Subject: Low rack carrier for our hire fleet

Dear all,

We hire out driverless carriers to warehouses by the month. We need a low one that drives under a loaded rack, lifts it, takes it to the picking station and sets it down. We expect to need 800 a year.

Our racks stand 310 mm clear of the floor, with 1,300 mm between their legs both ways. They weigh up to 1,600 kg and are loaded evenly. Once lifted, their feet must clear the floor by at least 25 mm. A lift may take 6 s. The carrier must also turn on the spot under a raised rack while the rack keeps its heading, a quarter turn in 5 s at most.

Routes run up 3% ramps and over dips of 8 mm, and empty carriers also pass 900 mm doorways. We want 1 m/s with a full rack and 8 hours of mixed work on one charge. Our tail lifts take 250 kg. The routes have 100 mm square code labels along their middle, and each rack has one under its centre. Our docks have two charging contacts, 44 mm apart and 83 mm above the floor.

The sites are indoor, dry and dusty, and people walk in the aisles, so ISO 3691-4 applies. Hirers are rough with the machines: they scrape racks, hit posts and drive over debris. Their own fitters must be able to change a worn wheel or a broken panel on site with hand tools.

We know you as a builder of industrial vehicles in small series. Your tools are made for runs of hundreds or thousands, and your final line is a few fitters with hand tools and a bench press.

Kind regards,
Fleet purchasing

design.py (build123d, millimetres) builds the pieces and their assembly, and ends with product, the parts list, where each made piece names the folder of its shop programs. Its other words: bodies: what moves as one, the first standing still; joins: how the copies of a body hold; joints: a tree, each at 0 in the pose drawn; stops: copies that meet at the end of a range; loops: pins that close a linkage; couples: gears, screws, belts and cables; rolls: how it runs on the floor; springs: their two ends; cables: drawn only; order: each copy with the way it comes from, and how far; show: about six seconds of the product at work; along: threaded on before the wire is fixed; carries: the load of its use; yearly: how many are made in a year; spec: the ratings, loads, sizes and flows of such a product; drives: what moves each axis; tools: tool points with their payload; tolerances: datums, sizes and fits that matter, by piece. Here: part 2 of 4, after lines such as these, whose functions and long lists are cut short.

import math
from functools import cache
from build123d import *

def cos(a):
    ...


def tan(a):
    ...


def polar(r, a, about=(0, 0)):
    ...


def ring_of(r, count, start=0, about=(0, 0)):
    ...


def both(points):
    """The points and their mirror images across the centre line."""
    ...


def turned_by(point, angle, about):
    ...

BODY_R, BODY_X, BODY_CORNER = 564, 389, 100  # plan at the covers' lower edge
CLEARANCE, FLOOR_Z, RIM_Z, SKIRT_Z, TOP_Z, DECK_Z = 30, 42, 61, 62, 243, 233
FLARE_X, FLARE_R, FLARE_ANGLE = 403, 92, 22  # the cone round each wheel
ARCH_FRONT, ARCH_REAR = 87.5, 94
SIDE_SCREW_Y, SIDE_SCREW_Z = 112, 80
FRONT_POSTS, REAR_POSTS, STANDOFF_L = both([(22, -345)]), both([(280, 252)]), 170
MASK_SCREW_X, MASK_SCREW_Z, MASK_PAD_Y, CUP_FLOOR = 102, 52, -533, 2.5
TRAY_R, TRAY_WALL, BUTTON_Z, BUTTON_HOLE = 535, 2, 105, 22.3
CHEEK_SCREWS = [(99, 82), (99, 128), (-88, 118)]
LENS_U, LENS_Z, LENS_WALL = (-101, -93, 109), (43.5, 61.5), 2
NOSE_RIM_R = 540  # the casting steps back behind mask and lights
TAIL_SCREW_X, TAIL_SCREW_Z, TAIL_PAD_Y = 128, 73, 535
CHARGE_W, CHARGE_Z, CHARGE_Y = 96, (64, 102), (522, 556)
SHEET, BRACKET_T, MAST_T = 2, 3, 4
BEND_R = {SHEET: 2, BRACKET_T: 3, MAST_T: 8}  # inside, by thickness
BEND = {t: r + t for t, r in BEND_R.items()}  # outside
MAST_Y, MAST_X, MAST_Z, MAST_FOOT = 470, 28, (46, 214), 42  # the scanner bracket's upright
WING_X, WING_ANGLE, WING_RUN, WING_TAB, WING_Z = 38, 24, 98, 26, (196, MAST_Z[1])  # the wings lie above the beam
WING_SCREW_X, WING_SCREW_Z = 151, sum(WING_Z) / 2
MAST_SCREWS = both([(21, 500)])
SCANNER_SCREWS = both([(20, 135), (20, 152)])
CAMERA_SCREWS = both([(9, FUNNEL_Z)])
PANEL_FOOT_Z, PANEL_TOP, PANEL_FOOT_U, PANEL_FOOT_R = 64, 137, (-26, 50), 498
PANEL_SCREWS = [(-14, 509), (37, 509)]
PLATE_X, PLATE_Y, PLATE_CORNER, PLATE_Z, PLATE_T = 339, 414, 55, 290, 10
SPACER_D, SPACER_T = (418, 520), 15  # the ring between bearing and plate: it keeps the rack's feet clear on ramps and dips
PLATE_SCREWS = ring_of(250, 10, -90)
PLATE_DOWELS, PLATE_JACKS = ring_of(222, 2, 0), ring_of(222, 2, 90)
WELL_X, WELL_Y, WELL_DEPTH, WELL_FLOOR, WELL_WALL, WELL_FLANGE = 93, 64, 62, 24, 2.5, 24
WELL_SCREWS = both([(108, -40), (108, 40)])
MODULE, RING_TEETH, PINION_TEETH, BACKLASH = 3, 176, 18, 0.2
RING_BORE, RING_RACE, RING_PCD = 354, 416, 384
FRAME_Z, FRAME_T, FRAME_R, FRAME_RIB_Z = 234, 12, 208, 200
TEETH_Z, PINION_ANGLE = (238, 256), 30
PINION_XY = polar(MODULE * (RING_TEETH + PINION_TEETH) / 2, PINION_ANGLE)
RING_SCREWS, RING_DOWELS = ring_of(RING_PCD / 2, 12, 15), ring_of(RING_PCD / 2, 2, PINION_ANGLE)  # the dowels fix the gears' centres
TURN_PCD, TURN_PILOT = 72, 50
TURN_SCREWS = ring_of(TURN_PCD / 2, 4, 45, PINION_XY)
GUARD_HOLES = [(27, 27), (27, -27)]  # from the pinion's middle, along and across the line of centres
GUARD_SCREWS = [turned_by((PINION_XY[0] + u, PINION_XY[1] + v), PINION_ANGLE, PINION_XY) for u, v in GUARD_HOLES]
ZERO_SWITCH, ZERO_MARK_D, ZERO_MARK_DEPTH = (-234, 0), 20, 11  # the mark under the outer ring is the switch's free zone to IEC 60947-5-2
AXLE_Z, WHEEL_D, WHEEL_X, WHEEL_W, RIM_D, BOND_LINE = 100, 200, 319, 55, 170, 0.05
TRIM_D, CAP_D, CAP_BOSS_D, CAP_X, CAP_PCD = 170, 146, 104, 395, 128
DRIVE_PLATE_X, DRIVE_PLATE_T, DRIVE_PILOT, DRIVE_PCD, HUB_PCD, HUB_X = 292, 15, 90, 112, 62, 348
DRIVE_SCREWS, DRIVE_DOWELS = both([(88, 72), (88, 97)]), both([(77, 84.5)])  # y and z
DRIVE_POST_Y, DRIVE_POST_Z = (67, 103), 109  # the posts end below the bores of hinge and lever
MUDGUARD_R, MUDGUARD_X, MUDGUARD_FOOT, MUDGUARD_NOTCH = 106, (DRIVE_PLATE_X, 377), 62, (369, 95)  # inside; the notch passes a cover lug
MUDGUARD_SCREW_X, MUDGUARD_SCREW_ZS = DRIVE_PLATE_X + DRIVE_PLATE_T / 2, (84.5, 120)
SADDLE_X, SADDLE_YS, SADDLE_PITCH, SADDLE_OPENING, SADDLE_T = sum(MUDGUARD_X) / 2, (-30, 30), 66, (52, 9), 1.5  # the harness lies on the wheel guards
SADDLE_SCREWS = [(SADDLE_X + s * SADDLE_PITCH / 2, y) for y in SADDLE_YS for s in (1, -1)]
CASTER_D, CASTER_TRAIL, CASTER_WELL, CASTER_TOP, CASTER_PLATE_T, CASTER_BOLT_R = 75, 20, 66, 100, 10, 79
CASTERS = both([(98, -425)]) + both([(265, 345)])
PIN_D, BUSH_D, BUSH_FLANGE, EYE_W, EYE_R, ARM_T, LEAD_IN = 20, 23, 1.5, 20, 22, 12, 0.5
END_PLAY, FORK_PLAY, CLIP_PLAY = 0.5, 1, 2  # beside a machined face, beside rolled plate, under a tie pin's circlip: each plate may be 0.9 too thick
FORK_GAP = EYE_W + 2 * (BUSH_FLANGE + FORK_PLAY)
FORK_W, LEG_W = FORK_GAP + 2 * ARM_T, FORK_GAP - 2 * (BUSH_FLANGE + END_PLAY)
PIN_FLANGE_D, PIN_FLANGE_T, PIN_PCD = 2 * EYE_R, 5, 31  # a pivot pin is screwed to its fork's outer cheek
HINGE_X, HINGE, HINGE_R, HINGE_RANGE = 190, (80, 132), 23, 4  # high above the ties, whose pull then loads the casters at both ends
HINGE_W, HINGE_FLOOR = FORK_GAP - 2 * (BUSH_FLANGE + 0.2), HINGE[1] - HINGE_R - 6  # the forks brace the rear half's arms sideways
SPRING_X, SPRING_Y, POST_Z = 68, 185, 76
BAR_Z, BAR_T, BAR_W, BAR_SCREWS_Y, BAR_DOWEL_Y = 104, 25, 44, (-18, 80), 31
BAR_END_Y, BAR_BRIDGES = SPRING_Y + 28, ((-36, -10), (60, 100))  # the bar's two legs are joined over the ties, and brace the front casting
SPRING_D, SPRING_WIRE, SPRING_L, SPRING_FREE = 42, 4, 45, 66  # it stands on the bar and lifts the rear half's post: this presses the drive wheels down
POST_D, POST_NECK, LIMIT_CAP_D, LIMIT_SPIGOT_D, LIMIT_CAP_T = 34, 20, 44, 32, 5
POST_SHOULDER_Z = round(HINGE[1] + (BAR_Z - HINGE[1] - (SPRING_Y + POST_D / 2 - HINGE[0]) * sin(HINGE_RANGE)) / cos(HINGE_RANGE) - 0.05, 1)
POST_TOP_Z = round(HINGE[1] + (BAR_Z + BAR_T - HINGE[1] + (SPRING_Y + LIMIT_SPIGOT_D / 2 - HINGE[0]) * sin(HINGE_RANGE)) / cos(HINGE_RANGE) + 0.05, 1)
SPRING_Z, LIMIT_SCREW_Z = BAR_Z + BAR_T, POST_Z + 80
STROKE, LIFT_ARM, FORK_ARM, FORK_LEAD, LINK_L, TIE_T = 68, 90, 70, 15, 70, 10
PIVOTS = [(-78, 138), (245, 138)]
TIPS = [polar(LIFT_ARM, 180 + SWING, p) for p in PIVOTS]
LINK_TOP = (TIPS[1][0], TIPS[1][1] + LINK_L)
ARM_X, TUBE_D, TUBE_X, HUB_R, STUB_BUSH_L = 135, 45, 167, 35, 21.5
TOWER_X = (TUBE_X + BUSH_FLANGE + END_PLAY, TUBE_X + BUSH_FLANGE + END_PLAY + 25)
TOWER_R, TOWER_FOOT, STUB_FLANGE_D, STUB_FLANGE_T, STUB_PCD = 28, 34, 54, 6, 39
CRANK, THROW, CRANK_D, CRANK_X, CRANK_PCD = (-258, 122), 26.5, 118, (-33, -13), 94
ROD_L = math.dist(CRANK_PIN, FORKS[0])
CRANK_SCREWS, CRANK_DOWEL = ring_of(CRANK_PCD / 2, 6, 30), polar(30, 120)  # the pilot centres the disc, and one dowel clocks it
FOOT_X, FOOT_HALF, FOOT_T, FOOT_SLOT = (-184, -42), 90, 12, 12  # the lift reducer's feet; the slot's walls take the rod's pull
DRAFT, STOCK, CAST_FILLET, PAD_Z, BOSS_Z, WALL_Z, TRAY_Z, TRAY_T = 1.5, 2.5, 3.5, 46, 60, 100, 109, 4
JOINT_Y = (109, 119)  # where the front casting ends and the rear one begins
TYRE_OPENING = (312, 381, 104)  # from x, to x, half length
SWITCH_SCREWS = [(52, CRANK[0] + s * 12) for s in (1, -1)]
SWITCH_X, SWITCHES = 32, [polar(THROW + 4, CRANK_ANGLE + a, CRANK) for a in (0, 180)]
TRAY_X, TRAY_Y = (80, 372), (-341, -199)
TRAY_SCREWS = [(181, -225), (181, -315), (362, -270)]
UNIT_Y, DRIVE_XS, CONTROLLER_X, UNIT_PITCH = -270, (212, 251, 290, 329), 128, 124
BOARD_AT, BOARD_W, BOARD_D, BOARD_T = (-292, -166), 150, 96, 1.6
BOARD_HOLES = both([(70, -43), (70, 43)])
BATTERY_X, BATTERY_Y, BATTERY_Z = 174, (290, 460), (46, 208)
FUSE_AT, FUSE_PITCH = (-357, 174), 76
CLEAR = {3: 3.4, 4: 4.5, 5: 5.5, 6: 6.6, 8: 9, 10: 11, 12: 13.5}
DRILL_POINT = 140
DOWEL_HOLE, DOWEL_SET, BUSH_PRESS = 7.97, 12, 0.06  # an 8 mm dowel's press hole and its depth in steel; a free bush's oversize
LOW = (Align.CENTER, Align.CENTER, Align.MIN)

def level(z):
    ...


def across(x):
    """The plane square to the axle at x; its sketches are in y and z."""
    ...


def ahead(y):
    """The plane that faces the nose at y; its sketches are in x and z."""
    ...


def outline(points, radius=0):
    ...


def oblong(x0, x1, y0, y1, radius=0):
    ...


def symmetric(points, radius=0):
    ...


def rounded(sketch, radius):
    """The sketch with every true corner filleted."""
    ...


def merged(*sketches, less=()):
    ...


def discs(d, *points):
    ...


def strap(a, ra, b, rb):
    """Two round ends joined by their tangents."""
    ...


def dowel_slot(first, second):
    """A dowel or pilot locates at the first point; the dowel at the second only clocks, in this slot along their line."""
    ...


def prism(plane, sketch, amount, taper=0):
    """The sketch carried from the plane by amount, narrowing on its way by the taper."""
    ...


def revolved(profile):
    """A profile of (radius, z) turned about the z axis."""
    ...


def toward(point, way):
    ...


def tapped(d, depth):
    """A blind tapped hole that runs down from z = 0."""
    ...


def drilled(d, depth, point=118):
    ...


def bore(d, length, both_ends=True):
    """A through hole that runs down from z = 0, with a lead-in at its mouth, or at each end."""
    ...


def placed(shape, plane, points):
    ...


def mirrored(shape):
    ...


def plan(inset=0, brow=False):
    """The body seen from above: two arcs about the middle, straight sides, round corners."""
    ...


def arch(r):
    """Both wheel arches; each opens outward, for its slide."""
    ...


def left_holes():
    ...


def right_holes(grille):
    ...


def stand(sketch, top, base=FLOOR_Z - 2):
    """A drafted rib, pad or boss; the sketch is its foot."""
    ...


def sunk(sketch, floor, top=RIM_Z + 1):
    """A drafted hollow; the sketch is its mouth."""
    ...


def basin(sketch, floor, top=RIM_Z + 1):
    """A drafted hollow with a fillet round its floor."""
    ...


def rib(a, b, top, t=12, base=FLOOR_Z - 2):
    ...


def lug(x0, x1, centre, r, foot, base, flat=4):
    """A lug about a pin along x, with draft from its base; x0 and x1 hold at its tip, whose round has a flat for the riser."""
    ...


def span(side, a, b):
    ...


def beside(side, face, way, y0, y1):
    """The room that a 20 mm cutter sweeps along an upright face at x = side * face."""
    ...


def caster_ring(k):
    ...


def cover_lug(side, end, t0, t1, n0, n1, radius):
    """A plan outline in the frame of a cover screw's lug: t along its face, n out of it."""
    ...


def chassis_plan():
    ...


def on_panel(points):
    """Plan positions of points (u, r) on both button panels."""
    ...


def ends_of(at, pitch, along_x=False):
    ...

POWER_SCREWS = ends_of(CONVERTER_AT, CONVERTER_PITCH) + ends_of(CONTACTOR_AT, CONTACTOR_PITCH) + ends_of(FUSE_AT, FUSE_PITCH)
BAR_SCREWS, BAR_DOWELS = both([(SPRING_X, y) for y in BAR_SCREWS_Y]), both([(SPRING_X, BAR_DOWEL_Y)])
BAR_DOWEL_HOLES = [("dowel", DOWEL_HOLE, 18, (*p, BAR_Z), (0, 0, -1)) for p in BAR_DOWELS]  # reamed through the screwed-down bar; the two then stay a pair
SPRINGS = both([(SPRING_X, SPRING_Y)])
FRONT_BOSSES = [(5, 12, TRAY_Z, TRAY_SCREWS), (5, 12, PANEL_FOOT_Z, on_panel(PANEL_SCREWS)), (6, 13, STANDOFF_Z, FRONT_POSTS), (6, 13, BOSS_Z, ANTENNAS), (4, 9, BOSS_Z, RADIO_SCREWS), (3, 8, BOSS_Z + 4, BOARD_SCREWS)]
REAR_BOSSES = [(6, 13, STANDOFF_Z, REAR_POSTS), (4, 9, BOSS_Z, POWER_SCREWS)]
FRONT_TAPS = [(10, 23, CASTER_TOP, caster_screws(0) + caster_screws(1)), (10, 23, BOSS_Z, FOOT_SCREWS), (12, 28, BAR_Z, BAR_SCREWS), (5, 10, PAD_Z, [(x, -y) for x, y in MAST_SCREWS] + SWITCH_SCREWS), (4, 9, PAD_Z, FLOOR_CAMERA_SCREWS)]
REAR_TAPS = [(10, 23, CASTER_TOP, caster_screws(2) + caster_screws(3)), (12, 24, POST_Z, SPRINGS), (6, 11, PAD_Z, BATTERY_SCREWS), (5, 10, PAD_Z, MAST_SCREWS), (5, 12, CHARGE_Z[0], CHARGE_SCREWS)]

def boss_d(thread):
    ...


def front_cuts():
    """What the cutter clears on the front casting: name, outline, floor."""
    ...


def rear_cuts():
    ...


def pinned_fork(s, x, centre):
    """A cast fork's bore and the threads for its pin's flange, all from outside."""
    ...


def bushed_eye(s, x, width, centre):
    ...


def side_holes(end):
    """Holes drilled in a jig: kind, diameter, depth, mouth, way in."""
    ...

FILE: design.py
def hole_solid(kind, d, depth, mouth, way):
    if kind in ("ream", "bush seat"):
        shape = bore(d, depth, kind == "bush seat")
    else:
        shape = tapped(d, depth) if kind == "tap" else drilled(d, depth) if kind == "dowel" else prism(level(0), discs(d), -depth)
    return toward(mouth, -Vector(way)) * shape


def machined(casting, cuts, taps, holes, flipped=()):
    with BuildPart() as part:
        add(casting)
        add([prism(level(z), sketch, 160) for _, sketch, z in cuts] + [prism(level(z), sketch, -160) for _, sketch, z in flipped], mode=Mode.SUBTRACT)
        add([s for d, depth, z, points in taps for s in placed(tapped(d, depth), level(z), points)] + [hole_solid(*h) for h in holes], mode=Mode.SUBTRACT)
    return part.part


def shared_features(end):
    """What both castings have on each side: lever tower and cover lug."""
    return [shape for s in (1, -1) for shape in (lug(*span(s, TOWER_X[0] - STOCK, TOWER_X[1] + STOCK), PIVOTS[end > 0], TOWER_R, TOWER_FOOT, FLOOR_Z - 2), stand(cover_lug(s, end, -10, 10, -16, 2.8, 3), SIDE_SCREW_Z + 10, CLEARANCE))]


def nose_ledge(wall):
    """The step in the rim for mask and lights; with the wall, the rim behind it too."""
    return merged(symmetric([on_panel([(LENS_U[2] + 1.2 + wall, r)])[0] for r in (700, 480)]), less=[discs(2 * (NOSE_RIM_R - wall))])


@cache
def front_casting():
    x0, x1, half = TYRE_OPENING
    with BuildSketch() as base:
        add(chassis_plan())
        add(symmetric([(BODY_R, -BODY_R - 20), (BODY_R, -68), (x1, -68), (x1, -half), (x0, -half), (x0, -66), (276, -66), (276, 66), (x0, 66), (x0, JOINT_Y[0] - 5), (50, JOINT_Y[0])]), mode=Mode.INTERSECT)  # the rear edge falls back from the turntable motor
    with BuildSketch() as inside:
        add(plan(10))
        add(nose_ledge(10), mode=Mode.SUBTRACT)  # the rim keeps its thickness round the ledge's ends
        add(symmetric([(BODY_R, -BODY_R), (BODY_R, -half - 10), (266, -half - 10), (266, -56), (290, -56), (290, 56), (266, 56), (266, JOINT_Y[0] + 20)]), mode=Mode.INTERSECT)
        add(oblong(-48, 48, -NOSE_RIM_R - 12, -NOSE_RIM_R + 30))  # the camera funnel's way
    with BuildPart() as casting:
        add(stand(rounded(base.sketch, 4), RIM_Z, CLEARANCE))
        add([basin(rounded(inside.sketch, 5), FLOOR_Z), sunk(nose_ledge(0), FLOOR_Z), *arch(ARCH_FRONT)], mode=Mode.SUBTRACT)
        features = [caster_ring(0), caster_ring(1), *shared_features(-1)]
        for s in (1, -1):
            features += [lug(*span(s, HINGE_X - FORK_W / 2, HINGE_X + FORK_W / 2 + STOCK), HINGE, HINGE_R, HINGE_R + 4, CLEARANCE, flat=2)]
            features += [stand(oblong(*span(s, 260, DRIVE_PLATE_X + STOCK + 2), *span(e, *DRIVE_POST_Y), 5), DRIVE_POST_Z) for e in (1, -1)]
            # Deep walls carry the load round the wheel motors: along beside the ties, and across to towers, hinge and drive posts
            bar = [discs(boss_d(12) + 3, (s * SPRING_X, y)) for y in BAR_SCREWS_Y] + [discs(24, (s * SPRING_X, BAR_DOWEL_Y))]
            features += [stand(rounded(merged(oblong(*span(s, SPRING_X - 10, SPRING_X + 10), *BAR_SCREWS_Y), *bar), 6), BAR_Z + STOCK)]
            features += [rib((s * SPRING_X, -20), (s * SPRING_X, -158), WALL_Z, 18), rib((s * SPRING_X, HINGE[0]), (s * 270, HINGE[0]), WALL_Z, 24), rib((s * SPRING_X, -57), (s * 181, -57), WALL_Z - 6, 18)]
            features += [stand(oblong(*span(s, MASK_SCREW_X - 10, MASK_SCREW_X + 10), MASK_PAD_Y - STOCK, MASK_PAD_Y + 36, 3), RIM_Z)]
            features += [rib((s * 186, -87), (s * 270, -87), WALL_Z, 20), rib((s * 185, -60), (s * 185, 64), 55, 20)]
            features += [rib((s * 170, -440), (s * 222, -470), 58)]
        features += [rib((181, -100), (181, -332), 79, 16), rib((181, -332), (160, -380), 77, 14), rib((-181, -100), (-181, -160), 79, 16), rib((-207, -140), (-207, -440), 66, 14), rib((-203, -140), (175, -140), 54, 14), rib((-30, -425), (30, -425), 90)]
        features += [rib((181, -270), (374, -270), 58), rib((-207, -330), (-376, -330), 58)]
        features += [stand(oblong(FOOT_X[0] - 2, FOOT_X[1] + 4, *sorted((CRANK[0] + e * 56, CRANK[0] + e * (FOOT_HALF + 16))), 4), BOSS_Z + FOOT_SLOT) for e in (1, -1)]  # the lift reducer's rails
        features += [stand(sketch, PAD_Z + STOCK) for sketch in (oblong(-24, 24, -27, 43, 9), oblong(-29, 29, -MAST_Y - 44, -MAST_Y + 1, 9), oblong(SWITCH_X + 1, SWITCH_X + 33, CRANK[0] - 24, CRANK[0] + 24, 9))]
        # Low ribs feed the camera's pad, the switches' pad and the standoffs' bosses from the nearest walls
        feeds = [both([(SPRING_X, y)]) for y in (BAR_SCREWS_Y[0], BAR_DOWEL_Y)] + [((SWITCH_X + 17, CRANK[0]), (181, CRANK[0])), ((FOOT_X[1], FRONT_POSTS[0][1]), FRONT_POSTS[0])]
        features += [rib(a, b, PAD_Z - 1, 14) for a, b in feeds]
        features += [stand(discs(boss_d(d) + 2 * (z - FLOOR_Z) * tan(DRAFT), p), z + STOCK) for d, _, z, points in FRONT_BOSSES for p in points]
        for feature in features:
            add(feature)
        openings = [sunk(discs(2 * CASTER_WELL + 4, CASTERS[k]), CLEARANCE - 1, CASTER_TOP + 5) for k in (0, 1)] + [sunk(discs(36), CLEARANCE - 1, PAD_Z + 5)]
        add(openings, mode=Mode.SUBTRACT)
    return casting.part


def make_front_chassis():
    return machined(front_casting(), front_cuts(), FRONT_TAPS + FRONT_BOSSES, side_holes(-1) + BAR_DOWEL_HOLES)


def hinge_arm(s):
    """A wall from the rear tower, and its nose, which reaches over the front fork's floor; a core forms the nose's underside."""
    top, half = HINGE[1] + HINGE_R, HINGE_W / 2 + STOCK
    spread, wall_y = (top - CLEARANCE) * tan(DRAFT), JOINT_Y[1] + 1
    wall = outline([(wall_y, CLEARANCE), (PIVOTS[1][0] - 15, CLEARANCE), (PIVOTS[1][0] - 15 - spread, top), (wall_y + spread, top)])
    with BuildPart() as arm:
        add(stand(oblong(*span(s, HINGE_X - half - spread, HINGE_X + half + spread), 0, PIVOTS[1][0]), top + 1, CLEARANCE))
        add(prism(across(s * HINGE_X - 20), merged(wall, strap(HINGE, HINGE_R, (wall_y + HINGE_R + 10, HINGE[1]), HINGE_R)), 40), mode=Mode.INTERSECT)
    return arm.part


@cache
def rear_casting():
    x1 = TYRE_OPENING[1]
    with BuildSketch() as base:
        add(chassis_plan())
        add(symmetric([(x1, JOINT_Y[1]), (x1, 76), (BODY_R, 76), (BODY_R, BODY_R + 20)]), mode=Mode.INTERSECT)
    with BuildSketch() as inside:
        add(plan(10))
        add(symmetric([(300, JOINT_Y[1] - 20), (300, JOINT_Y[1] + 10), (BODY_R, JOINT_Y[1] + 10), (BODY_R, BODY_R + 20)]), mode=Mode.INTERSECT)
    with BuildPart() as casting:
        add(stand(rounded(base.sketch, 4), RIM_Z, CLEARANCE))
        add([basin(rounded(inside.sketch, 5), FLOOR_Z), *arch(ARCH_REAR)], mode=Mode.SUBTRACT)
        features = [caster_ring(2), caster_ring(3), *shared_features(1)]
        for s in (1, -1):
            features += [hinge_arm(s), rib((s * 184, 270), (s * 222, 277), 96, 22)]
            features += [rib((s * SPRING_X, SPRING_Y), (s * HINGE_X, SPRING_Y), POST_Z - 1, 22), rib((s * SPRING_X, SPRING_Y), (s * SPRING_X, 275), 54)]
            features += [rib((s * 222, 415), (s * 222, 506), 58), rib((s * 345, 345), (s * 378, 345), 58)]
            features += [stand(discs(POST_D + 6, (s * SPRING_X, SPRING_Y)), POST_Z + STOCK), stand(oblong(*span(s, 71, 164), BATTERY_Y[0] - 19, BATTERY_Y[1] + 19, 9), PAD_Z + STOCK)]
            features += [stand(oblong(*span(s, TAIL_SCREW_X - 10, TAIL_SCREW_X + 10), TAIL_PAD_Y - 18, TAIL_PAD_Y + STOCK + 1, 3), TAIL_SCREW_Z + 10), rib((s * TAIL_SCREW_X, TAIL_PAD_Y - 4), (s * TAIL_SCREW_X, TAIL_PAD_Y + 3), RIM_Z - 1, 19)]
        features += [rib(*SPRINGS, 51, 24)]  # under the ties
        features += [stand(oblong(-29, 29, MAST_Y - 1, MAST_Y + 44, 9), PAD_Z + STOCK), stand(oblong(-52, 52, CHARGE_Y[0], CHARGE_Y[1] - 7, 9), CHARGE_Z[0] + STOCK)]
        features += [stand(oblong(-51, 51, CHARGE_Y[1] - 20, CHARGE_Y[1] + 2, 3), RIM_Z - 1), rib((FUSE_AT[0], JOINT_Y[1] + 7), POWER_SCREWS[-1], BOSS_Z - 2, 11)]  # webs to the rim
        features += [stand(discs(boss_d(d) + 2 * (z - FLOOR_Z) * tan(DRAFT), p), z + STOCK) for d, _, z, points in REAR_BOSSES for p in points]
        for feature in features:
            add(feature)
        add([sunk(discs(2 * CASTER_WELL + 4, CASTERS[k]), CLEARANCE - 1, CASTER_TOP + 5) for k in (2, 3)], mode=Mode.SUBTRACT)
    return casting.part


def make_rear_chassis():
    return machined(rear_casting(), rear_cuts(), REAR_TAPS + REAR_BOSSES, side_holes(1))


FRAME_UNDER = FRAME_Z - FRAME_T
FRAME_CLAMPS, CLAMP_SINK_D, CLAMP_SINK = both([(110, -110), (110, 110)]), 16, 5  # sunk holes for the screws of the machining fixture
FRAME_TAPS = [(8, 21, FRAME_Z, RING_SCREWS), (4, 9, FRAME_Z - WELL_WALL, WELL_SCREWS), (4, 7.5, FRAME_Z, GUARD_SCREWS)]


def frame_plan():
    lobes = [oblong(*span(s, ARM_X - 36, ARM_X + 36), *span(e, 100, FRAME_R - 2), 8) for s in (1, -1) for e in (1, -1)]
    ears = [strap(polar(FRAME_R - 50, PINION_ANGLE), 52, PINION_XY, 48), strap((-FRAME_R + 30, 0), 30, ZERO_SWITCH, 16)]
    return rounded(merged(discs(2 * FRAME_R), *lobes, *ears), 5)


@cache
def frame_casting():
    root = FRAME_UNDER + 2
    with BuildPart() as casting:
        add(stand(frame_plan(), FRAME_UNDER, FRAME_Z + STOCK))
        add(stand(discs(2 * FRAME_R - 6), FRAME_RIB_Z, root))
        add(basin(discs(2 * FRAME_R - 58), FRAME_UNDER, FRAME_RIB_Z - 1), mode=Mode.SUBTRACT)
        features = [stand(discs(16, p), FRAME_UNDER - 8, root) for p in WELL_SCREWS] + [stand(discs(90, PINION_XY), FRAME_UNDER - STOCK, root), stand(discs(26, ZERO_SWITCH), FRAME_UNDER - STOCK, root)]
        for s in (1, -1):
            features += [lug(*span(s, ARM_X - LEG_W / 2 - STOCK, ARM_X + LEG_W / 2 + STOCK), TIPS[0], EYE_R, 40, root)]
            features += [lug(*span(s, ARM_X - FORK_W / 2 - STOCK, ARM_X + FORK_W / 2 + STOCK), LINK_TOP, EYE_R, 32, root), rib((s * 150, 118), (s * 150, 140), FRAME_RIB_Z + 1, 22, root)]
        for feature in features:
            add(feature)
        add(sunk(oblong(-WELL_X - 5, WELL_X + 5, -WELL_Y - 5, WELL_Y + 5, 8), FRAME_Z + STOCK + 1, FRAME_UNDER - 10), mode=Mode.SUBTRACT)
    return casting.part


def frame_top_cuts():
    seat = oblong(-WELL_X - WELL_FLANGE - 0.5, WELL_X + WELL_FLANGE + 0.5, -WELL_Y - 12.5, WELL_Y + 12.5, 12)
    cuts = [("bearing seat", oblong(ZERO_SWITCH[0] - 22, PINION_XY[0] + 54, -FRAME_R - 6, FRAME_R + 6, 12), FRAME_Z), ("well rebate", seat, FRAME_Z - WELL_WALL)]
    cuts += [("gate", oblong(-45, 45, -FRAME_R - 19.5, 2.5 - FRAME_R, 10.5), FRAME_UNDER - 1)]
    cuts += [("reducer pilot", discs(TURN_PILOT, PINION_XY), FRAME_UNDER - STOCK - 0.5)]
    return cuts + [("counterbore", discs(11, p), FRAME_Z - 6) for p in TURN_SCREWS]


def frame_under_cuts():
    cuts = [("reducer seat", discs(94, PINION_XY), FRAME_UNDER), ("switch seat", discs(30, ZERO_SWITCH), FRAME_UNDER)]
    for s in (1, -1):
        cuts += [("leg side", beside(s, ARM_X + w * LEG_W / 2, w, TIPS[0][0] - 44, TIPS[0][0] + 44), TIPS[0][1] + 54) for w in (1, -1)]
        cuts += [("link fork", oblong(*span(s, ARM_X - FORK_GAP / 2, ARM_X + FORK_GAP / 2), LINK_TOP[0] - 42, LINK_TOP[0] + 42, 10.5), FRAME_RIB_Z - 1)]
        cuts += [("link fork side", beside(s, ARM_X + w * FORK_W / 2, w, LINK_TOP[0] - 42, LINK_TOP[0] + 42), LINK_TOP[1] + PIN_FLANGE_D / 2 + 1) for w in (1, -1)]
    return cuts


def frame_holes():
    return [hole for s in (1, -1) for hole in bushed_eye(s, ARM_X, LEG_W, TIPS[0]) + pinned_fork(s, ARM_X, LINK_TOP)]


def make_lift_frame():
    with BuildPart() as frame:
        add(machined(frame_casting(), frame_top_cuts(), FRAME_TAPS, frame_holes(), frame_under_cuts()))
        add(prism(level(FRAME_Z), merged(discs(CLEAR[6], *TURN_SCREWS, *FRAME_CLAMPS), discs(12, ZERO_SWITCH)), -FRAME_T), mode=Mode.SUBTRACT)  # the switch's hole is M12 x 1
        add(placed(drilled(CLAMP_SINK_D, CLAMP_SINK), level(FRAME_Z), FRAME_CLAMPS), mode=Mode.SUBTRACT)
        add(placed(drilled(DOWEL_HOLE, DOWEL_SET + 1, DRILL_POINT), level(FRAME_Z), RING_DOWELS), mode=Mode.SUBTRACT)
    return frame.part


# ================================================================ wheel: hub, trim and cap, each along z from its inner face
HUB_WEB = (HUB_X - WHEEL_X, HUB_X - WHEEL_X + 12)
TRIM_T, CAP_T = 3, 6
HUB_L, HUB_BORE, COLLAR_D = CAP_X - TRIM_T - WHEEL_X, 40, (112, 144)
HUB_SCREWS, CAP_SCREWS = ring_of(HUB_PCD / 2, 6), ring_of(CAP_PCD / 2, 8)
HUB_OUTSIDE = [(RIM_D / 2 - 0.5, 0), (RIM_D / 2, 2), (RIM_D / 2, WHEEL_W), (RIM_D / 2 + 2, WHEEL_W), (RIM_D / 2 + 2, WHEEL_W + 2), (COLLAR_D[1] / 2, WHEEL_W + 2), (COLLAR_D[1] / 2, HUB_L - 0.5), (COLLAR_D[1] / 2 - 0.5, HUB_L)]
HUB_FRONT = [(COLLAR_D[0] / 2, HUB_L), (COLLAR_D[0] / 2, HUB_WEB[1]), (HUB_BORE / 2, HUB_WEB[1])]
HUB_BACK = [(RIM_D / 2 - 9, 0), (RIM_D / 2 - 9, HUB_WEB[0]), (HUB_BORE / 2 + 0.8, HUB_WEB[0]), (HUB_BORE / 2, HUB_WEB[0] + 0.8)]


def make_wheel_hub():
    with BuildPart() as hub:
        add(revolved(HUB_OUTSIDE + HUB_FRONT + HUB_BACK[::-1]))
        add(prism(level(HUB_WEB[1]), discs(CLEAR[8], *HUB_SCREWS), -12), mode=Mode.SUBTRACT)
        add(placed(tapped(5, 12), level(HUB_L), CAP_SCREWS), mode=Mode.SUBTRACT)
    return hub.part


TRIM_H = FLARE_X - CAP_X + TRIM_T
TRIM_FACE = [(COLLAR_D[0] / 2, TRIM_T), (CAP_D / 2 + 0.2, TRIM_T), (CAP_D / 2 + 0.5, TRIM_H), (TRIM_D / 2 - 1.5, TRIM_H), (TRIM_D / 2 - 0.3, TRIM_H - 1.5), (TRIM_D / 2, -3)]
TRIM_BACK = [(TRIM_D / 2 - 2.4, -3), (TRIM_D / 2 - 2.7, TRIM_H - 2.5), (CAP_D / 2 + 2.6, TRIM_H - 2.5), (CAP_D / 2 + 2, -3), (COLLAR_D[1] / 2 + 0.3, -3), (COLLAR_D[1] / 2 + 0.2, 0), (COLLAR_D[0] / 2, 0)]


def make_trim_ring():
    with BuildPart() as trim:
        add(revolved(TRIM_FACE + TRIM_BACK))
        with Locations(*CAP_SCREWS):
            Hole(CLEAR[5] / 2)
    return trim.part


CAP_H = 810 / 2 - CAP_X
CAP_OUTSIDE = [(CAP_D / 2, 0), (CAP_D / 2, CAP_T - 0.5), (CAP_D / 2 - 0.5, CAP_T), (CAP_BOSS_D / 2, CAP_T), (CAP_BOSS_D / 2, CAP_H - 0.6), (CAP_BOSS_D / 2 - 0.6, CAP_H)]
CAP_SEAT, CAP_SINK = 2.5, 10.5


def make_hub_cap():
    with BuildPart() as cap:
        add(revolved([(0, 0), *CAP_OUTSIDE, (0, CAP_H)]))
        with Locations(*[(*p, CAP_T) for p in CAP_SCREWS]):
            CounterBoreHole(CLEAR[5] / 2, CAP_SINK / 2, CAP_SEAT)
    return cap.part


REDUCER_SCREWS = ring_of(DRIVE_PCD / 2, 8, 22.5)


def about_axle(points):
    return [(y, z - AXLE_Z) for y, z in points]


def drive_plate_flat():
    return rounded(merged(discs(DRIVE_PCD + 24), oblong(-MUDGUARD_R, MUDGUARD_R, RIM_Z + 0.5 - AXLE_Z, 32)), 6)


def drive_plate_taps():
    """In the plate's ends, for the wheel guard."""
    return [("tap", 5, 11, (s * MUDGUARD_R, z - AXLE_Z, DRIVE_PLATE_T / 2), (-s, 0, 0)) for s in (1, -1) for z in MUDGUARD_SCREW_ZS]


def make_drive_plate():
    with BuildPart() as plate:
        extrude(drive_plate_flat(), DRIVE_PLATE_T)
        Hole(DRIVE_PILOT / 2)
        for d, points in ((CLEAR[8], REDUCER_SCREWS), (CLEAR[10], about_axle(DRIVE_SCREWS)), (8, about_axle(DRIVE_DOWELS)[:1])):
            with Locations(*points):
                Hole(d / 2)
        extrude(dowel_slot(*about_axle(DRIVE_DOWELS)), DRIVE_PLATE_T, mode=Mode.SUBTRACT)  # it lies level, so both dowels bear the wheel's load
        add([hole_solid(*h) for h in drive_plate_taps()], mode=Mode.SUBTRACT)
    return plate.part


def caster_plate_flat():
    screws = ring_of(CASTER_BOLT_R, 3)
    return merged(rounded(merged(discs(2 * CASTER_WELL + 18), discs(28, *screws)), 6), less=[discs(20.5), discs(CLEAR[10], *screws)])


def make_caster_plate():
    return prism(level(0), caster_plate_flat(), CASTER_PLATE_T)


# ================================================================ lift linkage and hinge
def arm_flat(length):
    return merged(strap((0, 0), HUB_R, (length, 0), EYE_R), less=[discs(TUBE_D + 0.3)])


def eyed(flat, thickness, *holes):
    with BuildPart() as link:
        extrude(flat, thickness)
        add([Pos(x, 0, thickness) * bore(d, thickness) for d, x in holes], mode=Mode.SUBTRACT)
    return link.part


PIN_SCREWS = ring_of(PIN_PCD / 2, 2)


def make_lift_arm():
    with BuildPart() as arm:
        add(eyed(arm_flat(LIFT_ARM), ARM_T, (PIN_D, LIFT_ARM)))
        with Locations(*[(LIFT_ARM + x, y) for x, y in PIN_SCREWS]):
            Hole(2.5)  # tapped M5
    return arm.part


def make_fork_arm():
    return eyed(arm_flat(FORK_ARM), ARM_T, (PIN_D, FORK_ARM))


TIE_L, ROD_BEARING_D = PIVOTS[1][0] - PIVOTS[0][0], 47
ROD_EYE, ROD_LIP_D, ROD_LIP_T = ROD_BEARING_D - 0.015, 43, 1  # M7; the bearing stops on a lip, and the rod is captive between it and the crank


def tie_flat():
    return rounded(merged(discs(42, (0, 0), (TIE_L, 0)), oblong(0, TIE_L, -12, 12)), 25)


def link_flat():
    return strap((0, 0), EYE_R, (LINK_L, 0), EYE_R)


def rod_flat():
    return rounded(merged(discs(70), discs(2 * EYE_R, (ROD_L, 0)), oblong(0, ROD_L, -15, 15)), 25)


def make_tie_link():
    return eyed(tie_flat(), TIE_T, (BUSH_D, 0), (BUSH_D, TIE_L))


def make_drop_link():
    return eyed(link_flat(), EYE_W, (BUSH_D, 0), (BUSH_D, LINK_L))


def make_connecting_rod():
    with BuildPart() as rod:
        add(eyed(rod_flat(), EYE_W, (BUSH_D, ROD_L)))
        Hole(ROD_LIP_D / 2)
        add(Pos(0, 0, EYE_W) * bore(ROD_EYE, EYE_W - ROD_LIP_T, False), mode=Mode.SUBTRACT)
    return rod.part


TUBE_BORE, TUBE_SEAT = 20, 26
TUBE_OUTSIDE = [(TUBE_D / 2, 1), (TUBE_D / 2 - 1, 0)]
TUBE_INSIDE = [(BUSH_D / 2 + 1, 0), (BUSH_D / 2, 1), (BUSH_D / 2, TUBE_SEAT), (TUBE_BORE / 2, TUBE_SEAT + (BUSH_D - TUBE_BORE) / 2 / tan(59))]


def make_lever_tube():
    end = TUBE_OUTSIDE + TUBE_INSIDE
    return revolved([(r, TUBE_X - z) for r, z in end] + [(r, z - TUBE_X) for r, z in end[::-1]])


PIN_FIT, PIN_HEAD_D, PIN_HEAD_T, CLIP_GROOVE, CLIP_T = 0.04, 25, 3, 1.3, 1.2  # pins run f7 in the bushes
RELIEF_W, RELIEF, PIN_GROOVE = 2, 0.4, 19  # circlip groove to DIN 471
TIE_X = FORK_W / 2 + FORK_PLAY + BUSH_FLANGE
PIN_L, TIE_GRIP = FORK_W - 1, 2 * (TIE_X + TIE_T) + CLIP_PLAY


def shank(d, length, groove=None):
    """A ground shank from its shoulder at z = 0: relief, circlip groove if any, lead-in."""
    r = (d - PIN_FIT) / 2
    points = [(r - RELIEF, 0), (r - RELIEF, RELIEF_W), (r, RELIEF_W)]
    if groove:
        points += [(r, length), (groove / 2, length), (groove / 2, length + CLIP_GROOVE), (r, length + CLIP_GROOVE)]
        length += 4
    return points + [(r, length - 1), (r - 0.6, length), (0, length)]


def headed_pin(head_d, head_t, length, groove=None):
    return revolved([(0, -head_t), (head_d / 2 - 0.5, -head_t), (head_d / 2, 0.5 - head_t), (head_d / 2, 0), *shank(PIN_D, length, groove)])


def make_tie_pin():
    return headed_pin(PIN_HEAD_D, PIN_HEAD_T, TIE_GRIP, PIN_GROOVE)


STUB_L = TOWER_X[1] - TUBE_X + STUB_BUSH_L
STUB_SCREWS = ring_of(STUB_PCD / 2, 4, 45)
SUNK_HEAD = {5: (11.2, 3), 8: (17.92, 5)}  # head and key, ISO 10642


def flanged_pin(flange_d, flange_t, length, screws):
    with BuildPart() as pin:
        add(headed_pin(flange_d, flange_t, length))
        with Locations(*[toward((*p, -flange_t), (0, 0, -1)) for p in screws]):
            CounterSinkHole(CLEAR[5] / 2, SUNK_HEAD[5][0] / 2, counter_sink_angle=90)
    return pin.part


def make_pivot_pin():
    return flanged_pin(PIN_FLANGE_D, PIN_FLANGE_T, PIN_L, PIN_SCREWS)


def make_stub_shaft():
    return flanged_pin(STUB_FLANGE_D, STUB_FLANGE_T, STUB_L, STUB_SCREWS)


CRANK_T, CRANK_SINK, CRANK_SINK_D = CRANK_X[1] - CRANK_X[0], 11, 17.5
CRANK_PILOT, PILOT_DEPTH, PILOT_DRILL = 16, 8, 14
CRANK_DOWEL_HOLE, CRANK_SLOT_DEPTH = 8.02, 13  # the dowel slides into the reducer's flange, and the disc's blind slot shuts it in
CRANK_PIN_D, CRANK_PIN_FIT, BALL_W, CRANK_COLLAR_D, CRANK_CAP_T, CRANK_TAP = 30, 0.012, 22, 34, 6, 17  # the journal is k6, for a GE30 bearing
CRANK_SHOULDER = -BALL_W / 2 - CRANK_X[0]

CRANK_END = CRANK_SHOULDER + BALL_W - 0.5  # short of the ball's face, so that the cap clamps the ball


def crank_pin_section():
    """A round relief lies between collar and journal."""
    r, relief_r = (CRANK_PIN_D + CRANK_PIN_FIT) / 2, RELIEF_W / 2
    centre = (r - RELIEF + relief_r, CRANK_SHOULDER + relief_r)
    steps = [(0, CRANK_T), (CRANK_COLLAR_D / 2, CRANK_T), (CRANK_COLLAR_D / 2, CRANK_SHOULDER), (centre[0], CRANK_SHOULDER), (r, centre[1]), (r, CRANK_END - 1), (r - 0.6, CRANK_END), (0, CRANK_END)]
    return merged(outline(steps), less=[discs(RELIEF_W, centre)])


def crank_slot():
    return dowel_slot((0, 0), CRANK_DOWEL)


def make_crank_disc():
    """Disc and pin are one piece."""
    with BuildPart() as disc:
        Cylinder(CRANK_D / 2, CRANK_T, align=LOW)
        chamfer(disc.edges().filter_by(GeomType.CIRCLE), 1)
        revolve(Plane.XZ * Pos(THROW, 0) * crank_pin_section(), Axis((THROW, 0, 0), (0, 0, 1)))
        add(Pos(THROW, 0, CRANK_END) * tapped(8, CRANK_TAP), mode=Mode.SUBTRACT)
        add([prism(level(0), discs(CRANK_PILOT), PILOT_DEPTH), toward((0, 0, 0), (0, 0, -1)) * drilled(PILOT_DRILL, PILOT_DEPTH + 1, DRILL_POINT)], mode=Mode.SUBTRACT)
        extrude(crank_slot(), CRANK_SLOT_DEPTH, mode=Mode.SUBTRACT)
        with Locations(*[(*p, CRANK_T) for p in CRANK_SCREWS]):
            CounterBoreHole(CLEAR[10] / 2, CRANK_SINK_D / 2, CRANK_SINK)
    return disc.part


def crank_cap_flat():
    return discs(CRANK_COLLAR_D)


def make_crank_cap():
    with BuildPart() as cap:
        extrude(crank_cap_flat(), CRANK_CAP_T)
        with Locations((0, 0, CRANK_CAP_T)):
            CounterSinkHole(CLEAR[8] / 2, SUNK_HEAD[8][0] / 2, counter_sink_angle=90)
    return cap.part


def spring_bar_flat():
    legs = [oblong(*span(s, SPRING_X - BAR_W / 2, SPRING_X + BAR_W / 2), BAR_BRIDGES[0][0], BAR_END_Y) for s in (1, -1)]
    slots = [strap((x, y - 2), POST_NECK / 2 + 1.5, (x, y + 2), POST_NECK / 2 + 1.5) for x, y in SPRINGS]
    return merged(rounded(merged(*legs, *[oblong(-SPRING_X, SPRING_X, *ys) for ys in BAR_BRIDGES]), 10), less=slots)


def make_spring_bar():
    with BuildPart() as bar:
        extrude(spring_bar_flat(), BAR_T)
        for d, points in ((CLEAR[12], BAR_SCREWS), (8, BAR_DOWELS)):
            with Locations(*points):
                Hole(d / 2)
    return bar.part


POST_OUTSIDE = [(POST_D / 2 - 0.5, 0), (POST_D / 2, 0.5), (POST_D / 2, POST_SHOULDER_Z - POST_Z), (POST_NECK / 2, POST_SHOULDER_Z - POST_Z), (POST_NECK / 2, POST_TOP_Z - POST_Z - 0.5), (POST_NECK / 2 - 0.5, POST_TOP_Z - POST_Z)]


def make_limit_post():
    return revolved([(CLEAR[12] / 2, 0), *POST_OUTSIDE, (CLEAR[12] / 2, POST_TOP_Z - POST_Z)])


LIMIT_SPIGOT_L, LIMIT_SEAT, LIMIT_SINK_D = SPRING_Z + SPRING_L - POST_TOP_Z, LIMIT_SCREW_Z - POST_TOP_Z, 20
LIMIT_CAP_L = LIMIT_SPIGOT_L + LIMIT_CAP_T
LIMIT_CAP_OUTSIDE = [(LIMIT_SPIGOT_D / 2, 0), (LIMIT_SPIGOT_D / 2, LIMIT_SPIGOT_L), (LIMIT_CAP_D / 2, LIMIT_SPIGOT_L), (LIMIT_CAP_D / 2, LIMIT_CAP_L - 0.5), (LIMIT_CAP_D / 2 - 0.5, LIMIT_CAP_L)]


def make_limit_cap():
    """Its flange seats the spring; its spigot guides it, and is the stop on the bar's top."""
    return revolved([(CLEAR[12] / 2, 0), *LIMIT_CAP_OUTSIDE, (LIMIT_SINK_D / 2, LIMIT_CAP_L), (LIMIT_SINK_D / 2, LIMIT_SEAT), (CLEAR[12] / 2, LIMIT_SEAT)])


def sleeve(bore, d, z0, z1):
    return revolved([(bore / 2, z0), (d / 2, z0), (d / 2, z1), (bore / 2, z1)])


def make_preload_spring():
    return sleeve(SPRING_D - 2 * SPRING_WIRE, SPRING_D, 0, SPRING_L)


def gear_outline(teeth, start=0):
    """Involute teeth of 20 degrees; the first points along start."""
    pitch = MODULE * teeth / 2
    base, root, tip = pitch * cos(20), pitch - 1.25 * MODULE, pitch + MODULE

    def half(r):
        swing = math.acos(min(base / r, 1))
        return math.degrees((math.pi * MODULE - BACKLASH) / 4 / pitch + tan(20) - math.radians(20) - math.tan(swing) + swing)

    low = max(base, root)
    radii = [low, (low + pitch) / 2, pitch, (pitch + tip) / 2, tip] if base > root else [root, pitch, tip]
    edges = []
    for k in range(teeth):
        a = start + 360 * k / teeth
        for s in (-1, 1):
            flank_points = [polar(r, a + s * half(r)) for r in radii]
            edges += [Edge.make_three_point_arc(*flank_points[i : i + 3]) for i in range(0, len(radii) - 1, 2)]
            if base > root:
                edges.append(Edge.make_line(polar(root, a + s * half(low)), flank_points[0]))
        edges.append(Edge.make_three_point_arc(*[polar(tip, a + s * half(tip)) for s in (-1, 0, 1)]))
        edges.append(Edge.make_three_point_arc(polar(root, a + half(low)), polar(root, a + 180 / teeth), polar(root, a + 360 / teeth - half(low))))
    return Face(Wire(edges))


PINION_W, PINION_BORE, KEY_W, KEY_L, KEYWAY_W, KEYWAY_TO = 20, 16, 5, 18, 5.05, 10.3  # keyway to DIN 6885, D10


def make_pinion():
    with BuildPart() as pinion:
        add(prism(level(0), gear_outline(PINION_TEETH), PINION_W))
        Hole(PINION_BORE / 2)
        add(prism(level(0), oblong(0, KEYWAY_TO, -KEYWAY_W / 2, KEYWAY_W / 2), PINION_W), mode=Mode.SUBTRACT)
    return pinion.part


# ================================================================ bent brackets and trays
def bent_strip(t, start, way, *moves):
    """The edge view of a sheet t thick that lies to the right of its path: lengths, and bends as (angle,)."""
    near, far, here = [], [], start
    for move in moves:
        other = polar(t, way - 90, here)
        if isinstance(move, tuple):
            angle = move[0]
            centre = polar(BEND_R[t], way + 90, here) if angle > 0 else polar(BEND[t], way - 90, here)
            near.append(Edge.make_three_point_arc(*[turned_by(here, angle * f, centre) for f in (0, 0.5, 1)]))
            far.append(Edge.make_three_point_arc(*[turned_by(other, angle * f, centre) for f in (0, 0.5, 1)]))
            here, way = turned_by(here, angle, centre), way + angle
        else:
            near.append(Edge.make_line(here, polar(move, way, here)))
            far.append(Edge.make_line(other, polar(move, way, other)))
            here = polar(move, way, here)
    return Face(Wire([*near, *far, Edge.make_line(near[0] @ 0, far[0] @ 0), Edge.make_line(near[-1] @ 1, far[-1] @ 1)]))


MAST_CABLE_HOLE, MAST_CABLE_D = (0, 112), 22


def make_scanner_bracket():
    """It faces +y; its upright's front is y = 0."""
    with BuildPart() as bracket:
        add(prism(across(-MAST_X), bent_strip(MAST_T, (0, MAST_Z[1]), -90, MAST_Z[1] - MAST_Z[0] - BEND[MAST_T], (90,), MAST_FOOT - BEND_R[MAST_T]), 2 * MAST_X))
        wing = prism(level(WING_Z[0]), bent_strip(MAST_T, (0, 0), 0, WING_X, (WING_ANGLE,), WING_RUN, (-WING_ANGLE,), WING_TAB), WING_Z[1] - WING_Z[0])
        add([wing, mirrored(wing)])
        holes = merged(discs(CLEAR[4], *SCANNER_SCREWS, *both([(WING_SCREW_X, WING_SCREW_Z)])), discs(CLEAR[3], *CAMERA_SCREWS), discs(MAST_CABLE_D, MAST_CABLE_HOLE))
        add([prism(ahead(-5), holes, -60), prism(level(MAST_Z[0]), discs(CLEAR[5], *[(x, y - MAST_Y) for x, y in MAST_SCREWS]), MAST_T)], mode=Mode.SUBTRACT)
    return bracket.part


PANEL_BRACKET_U, PANEL_BRACKET_R = (-96, 107), TRAY_R - TRAY_WALL
PANEL_BACK_R = PANEL_BRACKET_R - BRACKET_T


def panel_bracket_face(holes):
    (u0, u1), low = PANEL_BRACKET_U, PANEL_FOOT_Z + 10
    face = outline([(u0, low), (u1, low), (u1, PANEL_TOP), (u0 + 11, PANEL_TOP), (u0, PANEL_TOP - 17)], 4)  # the cut corner passes the nose mask
    return merged(face, oblong(*PANEL_FOOT_U, PANEL_FOOT_Z + BEND[BRACKET_T], PANEL_TOP - 10), less=[holes, discs(4, *CHEEK_SCREWS)])


def panel_bracket(holes):
    with BuildPart() as bracket:
        add(prism(level(PANEL_BRACKET_R), panel_bracket_face(holes), -BRACKET_T))
        add(prism(across(PANEL_FOOT_U[0]), bent_strip(BRACKET_T, (PANEL_FOOT_Z + BEND[BRACKET_T], PANEL_BACK_R), 180, (90,), PANEL_BRACKET_R - BEND[BRACKET_T] - PANEL_FOOT_R), PANEL_FOOT_U[1] - PANEL_FOOT_U[0]))
        add(prism(ahead(PANEL_FOOT_Z), discs(CLEAR[5], *PANEL_SCREWS), -BRACKET_T), mode=Mode.SUBTRACT)
    return bracket.part


def make_left_panel_bracket():
    return panel_bracket(left_holes())


def make_right_panel_bracket():
    return mirrored(panel_bracket(right_holes(False)))


SWITCH_FOOT, SWITCH_HALF = 32, 22
HOOD_Y, HOOD_Z, ROOF_X, APRON_X = (CRANK[0] - 69, CRANK[0] + 56), (64, 191), -36, -36  # outside
HOOD_FRONT, HOOD_TOP, CORNER_RELIEF = HOOD_Y[0] + BEND[BRACKET_T], HOOD_Z[1] - BEND[BRACKET_T], 3  # where the bends begin


def switch_bracket_face():
    wall = oblong(HOOD_FRONT, HOOD_Y[1], HOOD_Z[0], HOOD_TOP)
    return merged(wall, oblong(CRANK[0] - SWITCH_HALF, CRANK[0] + SWITCH_HALF, PAD_Z + BEND[BRACKET_T], CRANK[1]), less=[discs(12.5, *SWITCHES)])


def make_switch_bracket():
    """It holds the two lift switches; its roof and apron keep a hand from the crank while the plate is up."""
    t, inner = BRACKET_T, SWITCH_X - BEND_R[BRACKET_T]
    with BuildPart() as bracket:
        add(prism(across(SWITCH_X), switch_bracket_face(), t))
        add(prism(ahead(CRANK[0] + SWITCH_HALF), bent_strip(t, (SWITCH_X + t, PAD_Z + BEND[t]), -90, (90,), SWITCH_FOOT - BEND[t]), 2 * SWITCH_HALF))
        add(prism(ahead(HOOD_Y[1]), bent_strip(t, (SWITCH_X, HOOD_TOP), 90, (90,), inner - ROOF_X), HOOD_Y[1] - HOOD_FRONT - CORNER_RELIEF))
        add(prism(level(HOOD_Z[0]), bent_strip(t, (SWITCH_X + t, HOOD_FRONT), -90, (-90,), inner - APRON_X), HOOD_TOP - CORNER_RELIEF - HOOD_Z[0]))
        add(prism(level(PAD_Z), discs(CLEAR[5], *SWITCH_SCREWS), t), mode=Mode.SUBTRACT)
    return bracket.part


GUARD_HALF, GUARD_BACK, GUARD_H, GUARD_SLOT = 39, -22, 27 + SPACER_T, 26  # outside
GUARD_FLOOR = GUARD_HALF - BEND[SHEET]
GUARD_END = GUARD_FLOOR - CORNER_RELIEF


def pinion_guard_floor():
    slot = strap((0, 0), GUARD_SLOT / 2, (GUARD_BACK - 5, 0), GUARD_SLOT / 2)
    return merged(oblong(GUARD_BACK, GUARD_FLOOR, -GUARD_FLOOR, GUARD_FLOOR), less=[slot, discs(CLEAR[4], *GUARD_HOLES)])


def make_pinion_guard():
    """Three walls round the pinion, up to the plate and in to the ring's teeth; x points away from the ring."""
    wall = bent_strip(SHEET, (GUARD_FLOOR, SHEET), 0, (90,), GUARD_H - BEND[SHEET])
    with BuildPart() as guard:
        extrude(pinion_guard_floor(), SHEET)
        side = prism(across(GUARD_BACK), wall, GUARD_END - GUARD_BACK)
        add([side, mirror(side, Plane.XZ, mode=Mode.PRIVATE), prism(ahead(GUARD_END), wall, 2 * GUARD_END)])
    return guard.part


MUDGUARD_OUT = MUDGUARD_R + SHEET
MUDGUARD_FLAT = 2 * (MUDGUARD_OUT - BEND[SHEET]) * tan(22.5)  # between two bends
MUDGUARD_LEG, MUDGUARD_TOP = AXLE_Z - MUDGUARD_FOOT + MUDGUARD_FLAT / 2, AXLE_Z + MUDGUARD_OUT


def make_wheel_guard():
    """Five sides of an octagon round the tyre: it keeps dirt from the electrics, and the harness from the tread."""
    roof = [(-45,), MUDGUARD_FLAT] * 3
    with BuildPart() as guard:
        add(prism(across(MUDGUARD_X[0]), bent_strip(SHEET, (-MUDGUARD_OUT, MUDGUARD_FOOT), 90, MUDGUARD_LEG, *roof, (-45,), MUDGUARD_LEG), MUDGUARD_X[1] - MUDGUARD_X[0]))
        ends = merged(oblong(MUDGUARD_NOTCH[0], BODY_X, CLEARANCE, MUDGUARD_NOTCH[1], 3), discs(CLEAR[5], *[(MUDGUARD_SCREW_X, z) for z in MUDGUARD_SCREW_ZS]))
        add([prism(ahead(MUDGUARD_OUT), ends, 2 * MUDGUARD_OUT), prism(level(MUDGUARD_TOP), discs(CLEAR[4], *SADDLE_SCREWS), -SHEET)], mode=Mode.SUBTRACT)
    return guard.part


UNIT_SCREWS = [p for x in (CONTROLLER_X, *DRIVE_XS) for p in ends_of((x, UNIT_Y), UNIT_PITCH)]


def drive_tray_flat():
    ties = [oblong(x - 2, x + 2, y - 5, y + 5, 1.9) for x in (181, 362) for y in (-246, -294)]  # for cable ties
    return merged(oblong(*TRAY_X, *TRAY_Y, 8), less=[discs(CLEAR[5], *TRAY_SCREWS), *ties])


def make_drive_tray():
    with BuildPart() as tray:
        extrude(drive_tray_flat(), TRAY_T)
        with Locations(*UNIT_SCREWS):
            Hole(2)  # tapped M4
    return tray.part


def board_outline():
    return oblong(-BOARD_W / 2, BOARD_W / 2, -BOARD_D / 2, BOARD_D / 2, 2)


def make_safety_board():
    with BuildPart() as board:
        extrude(board_outline(), BOARD_T)
        with Locations(*BOARD_HOLES):
            Hole(1.6)
    return board.part


# ================================================================ bought: fasteners, bushes and bearings
CAP_HEAD = {3: (5.5, 2.5), 4: (7, 3), 5: (8.5, 4), 6: (10, 5), 8: (13, 6), 10: (16, 8), 12: (18, 10)}  # head and key, ISO 4762
BUTTON_HEAD = {4: (7.6, 2.2, 2.5), 5: (9.5, 2.75, 3), 6: (10.5, 3.3, 4), 8: (14, 4.4, 5)}  # head, height and key, ISO 7380


def hexagon(across_flats):
    return outline(ring_of(across_flats / 2 / cos(30), 6))


def screw(d, length, head, key, socket):
    top = head[-1][1]
    with BuildPart() as part:
        add(revolved([(0, -length), (d / 2 - 0.6, -length), (d / 2, 0.6 - length), *head, (0, top)]))
        add(prism(level(top), hexagon(key), -socket), mode=Mode.SUBTRACT)
    return part.part


@cache
def cap_screw(d, length):
    head, key = CAP_HEAD[d]
    return screw(d, length, [(d / 2, 0), (head / 2, 0), (head / 2, 0.9 * d), (head / 2 - 0.1 * d, d)], key, 0.55 * d)


@cache
def button_screw(d, length):
    head, height, key = BUTTON_HEAD[d]
    return screw(d, length, [(d / 2, 0), (head / 2, 0), (head / 2, 0.2 * height), (0.4 * head, 0.7 * height), (0.62 * key, height)], key, 0.6 * height)


@cache
def sunk_screw(d, length):
    head, key = SUNK_HEAD[d]
    return screw(d, length, [(d / 2, (d - head) / 2), (head / 2, 0)], key, 0.4 * d)


@cache
def tapping_screw(length):
    with BuildPart() as part:
        add(revolved([(0, -length), (0.35, -length), (1.75, 2.8 - length), (1.75, 0), (3.3, 0), (3.3, 1.7), (2.2, 2.9), (0, 2.9)]))
        add(prism(level(2.9), merged(oblong(-1.8, 1.8, -0.4, 0.4), oblong(-0.4, 0.4, -1.8, 1.8)), -1.8), mode=Mode.SUBTRACT)
    return part.part


@cache
def nut(d, across_flats, height):
    with BuildPart() as part:
        extrude(hexagon(across_flats), height)
        Hole(d / 2)
    return part.part


@cache
def dowel(length):
    return revolved([(0, 0), (3.2, 0), (4, 0.8), (4, length - 0.8), (3.2, length), (0, length)])


@cache
def flanged_bush(bore, d, length, flange):
    """The flange's underside is z = 0."""
    r, end = (d + BUSH_PRESS) / 2, BUSH_FLANGE - length
    return revolved([(bore / 2, end), (r - 0.2, end), (r, end + 0.6), (r, 0), (flange / 2, 0), (flange / 2, BUSH_FLANGE), (bore / 2 + 1, BUSH_FLANGE), (bore / 2, 0.5)])


@cache
def circlip(groove, width, lug_h):
    """DIN 471, sprung into its groove."""
    inner = groove / 2
    with BuildSketch() as flat:
        add(discs(2 * inner + 1.6 * width, (0, 0.2 * width)))
        add(oblong(-6, 6, -inner - lug_h, -0.6 * inner))
        Circle(inner + lug_h, mode=Mode.INTERSECT)
        add([discs(groove), oblong(-1.8, 1.8, -2 * inner, 0), discs(2, *both([(3.8, 2.5 - inner - lug_h)]))], mode=Mode.SUBTRACT)
    return prism(level(0), flat.sketch, CLIP_T)


ROD_BALL_R = 20.3


def make_ball_inner():
    r = CRANK_PIN_D / 2
    with BuildPart() as ring:
        Sphere(ROD_BALL_R)
        add(revolved([(r + 0.6, -BALL_W / 2), (r, 0.6 - BALL_W / 2), (r, BALL_W / 2 - 0.6), (r + 0.6, BALL_W / 2), (ROD_BEARING_D / 2, BALL_W / 2), (ROD_BEARING_D / 2, -BALL_W / 2)]), mode=Mode.INTERSECT)
    return ring.part


def make_ball_outer():
    with BuildPart() as ring:
        Cylinder(ROD_BEARING_D / 2, 18)
        Sphere(ROD_BALL_R + 0.05, mode=Mode.SUBTRACT)
    return ring.part


BALL_D, BALL_Z, RING_SEAT, RING_H = 12, 14.5, 16, PLATE_Z - PLATE_T - SPACER_T - TEETH_Z[0]


def ball_row(z, play=0):
    return revolved(ring_of(BALL_D / 2 + play, 4, 0, (RING_RACE / 2, z)))


def make_slewing_inner():
    height = RING_H
    with BuildPart() as ring:
        add(revolved([(RING_BORE / 2, 0), (RING_RACE / 2 - 0.05, 0), (RING_RACE / 2 - 0.05, height), (RING_BORE / 2 + 1, height), (RING_BORE / 2, height - 1)]))
        add(ball_row(BALL_Z))
        with Locations(*[(*p, height) for p in RING_SCREWS]):
            CounterBoreHole(CLEAR[8] / 2, 7.25, height - RING_SEAT)
        add(prism(level(0), merged(discs(8, RING_DOWELS[0]), dowel_slot(*RING_DOWELS)), 10), mode=Mode.SUBTRACT)  # the round hole is at the pinion
    return ring.part


def make_slewing_outer():
    with BuildPart() as ring:
        add(prism(level(0), gear_outline(RING_TEETH, PINION_ANGLE + 180 / RING_TEETH), TEETH_Z[1] - TEETH_Z[0]))
        Cylinder(MODULE * (RING_TEETH - 3.5) / 2, RING_H, align=LOW)
        Hole(RING_RACE / 2)
        add(ball_row(BALL_Z + FRAME_Z - TEETH_Z[0], 0.04), mode=Mode.SUBTRACT)
        add([prism(level(RING_H), discs(8, *PLATE_SCREWS), -16), prism(level(RING_H), discs(DOWEL_HOLE, *PLATE_DOWELS), -DOWEL_SET), prism(level(0), discs(ZERO_MARK_D, ZERO_SWITCH), ZERO_MARK_DEPTH)], mode=Mode.SUBTRACT)
    return ring.part


def make_grommet():
    r = MAST_CABLE_D / 2
    return revolved([(r - 3, -2), (r + 1.5, -2), (r + 1.5, 0), (r, 0), (r, MAST_T), (r + 1, MAST_T), (r - 0.5, MAST_T + 2), (r - 3, MAST_T + 2)])


def make_cable_saddle():
    (w, h), t = SADDLE_OPENING, SADDLE_T
    with BuildPart() as saddle:
        add([block(SADDLE_PITCH + 10, 12, 0, t), block(w + 2 * t, 12, 0, h + t, radius=0)])
        add([block(w, 14, 0, h, radius=0), prism(level(0), discs(CLEAR[4], *both([(SADDLE_PITCH / 2, 0)])), t)], mode=Mode.SUBTRACT)
    return saddle.part


def make_tyre():
    with BuildPart() as tyre:
        add(sleeve(RIM_D + 2 * BOND_LINE, WHEEL_D, 0, WHEEL_W))
        fillet([e for e in tyre.edges().filter_by(GeomType.CIRCLE) if e.radius > RIM_D / 2 + 1], 4)
    return tyre.part


def make_caster_head():
    return revolved([(0, 88), (35, 88), (35, CASTER_TOP), (10, CASTER_TOP), (10, 134), (9, 135), (0, 135)])


def make_caster_fork():
    axle = (CASTER_TRAIL, CASTER_D / 2)
    with BuildPart() as fork:
        add(prism(level(79), merged(discs(66), oblong(-31, 31, -20, 24, 4)), 8.95))
        leg = merged(outline([(-18, 80), (22, 80), (axle[0] + 12, axle[1]), (axle[0] - 11, axle[1] - 4)]), discs(24, axle))
        add([prism(across(26), leg, 5), prism(across(-31), leg, 5), prism(across(-34), discs(12, axle), 68)])
    return fork.part


def make_caster_wheel():
    r = CASTER_D / 2
    side = [(6.03, 25.9), (12, 25.9), (12, 24), (r - 3, 24), (r, 21), (r, 4), (r - 2, 1), (r - 9, 1)]
    return revolved(side + [(a, -b) for a, b in side[::-1]])


# ================================================================ bought: servo motors and reducers
# frame, pilot, shaft, its length, bolt circle, screw, flange, and the lengths of stator, brake and encoder
MOTOR_750 = (80, 70, 19, 30, 90, 6, 8, 92, 36, 22)
MOTOR_400 = (60, 50, 14, 24, 70, 5, 7, 64, 30, 18)
SOCKET = 12
CLAMP_Z, CLAMP_WALL, CLAMP_SLIT, CLAMP_PLAY = (4, 16), 13, 1.5, 0.02  # the slit collar of a reducer's input hub
CLAMP_SEAT, CLAMP_SCREW_L, PORT_D, PORT_PLUG_L = 5, 16, 10, 6  # its M5 screw is reached through a plugged port in the adapter


def square(size, radius=4):
    return oblong(-size / 2, size / 2, -size / 2, size / 2, radius)


def motor_screws(motor):
    return ring_of(motor[4] / 2, 4, 45)
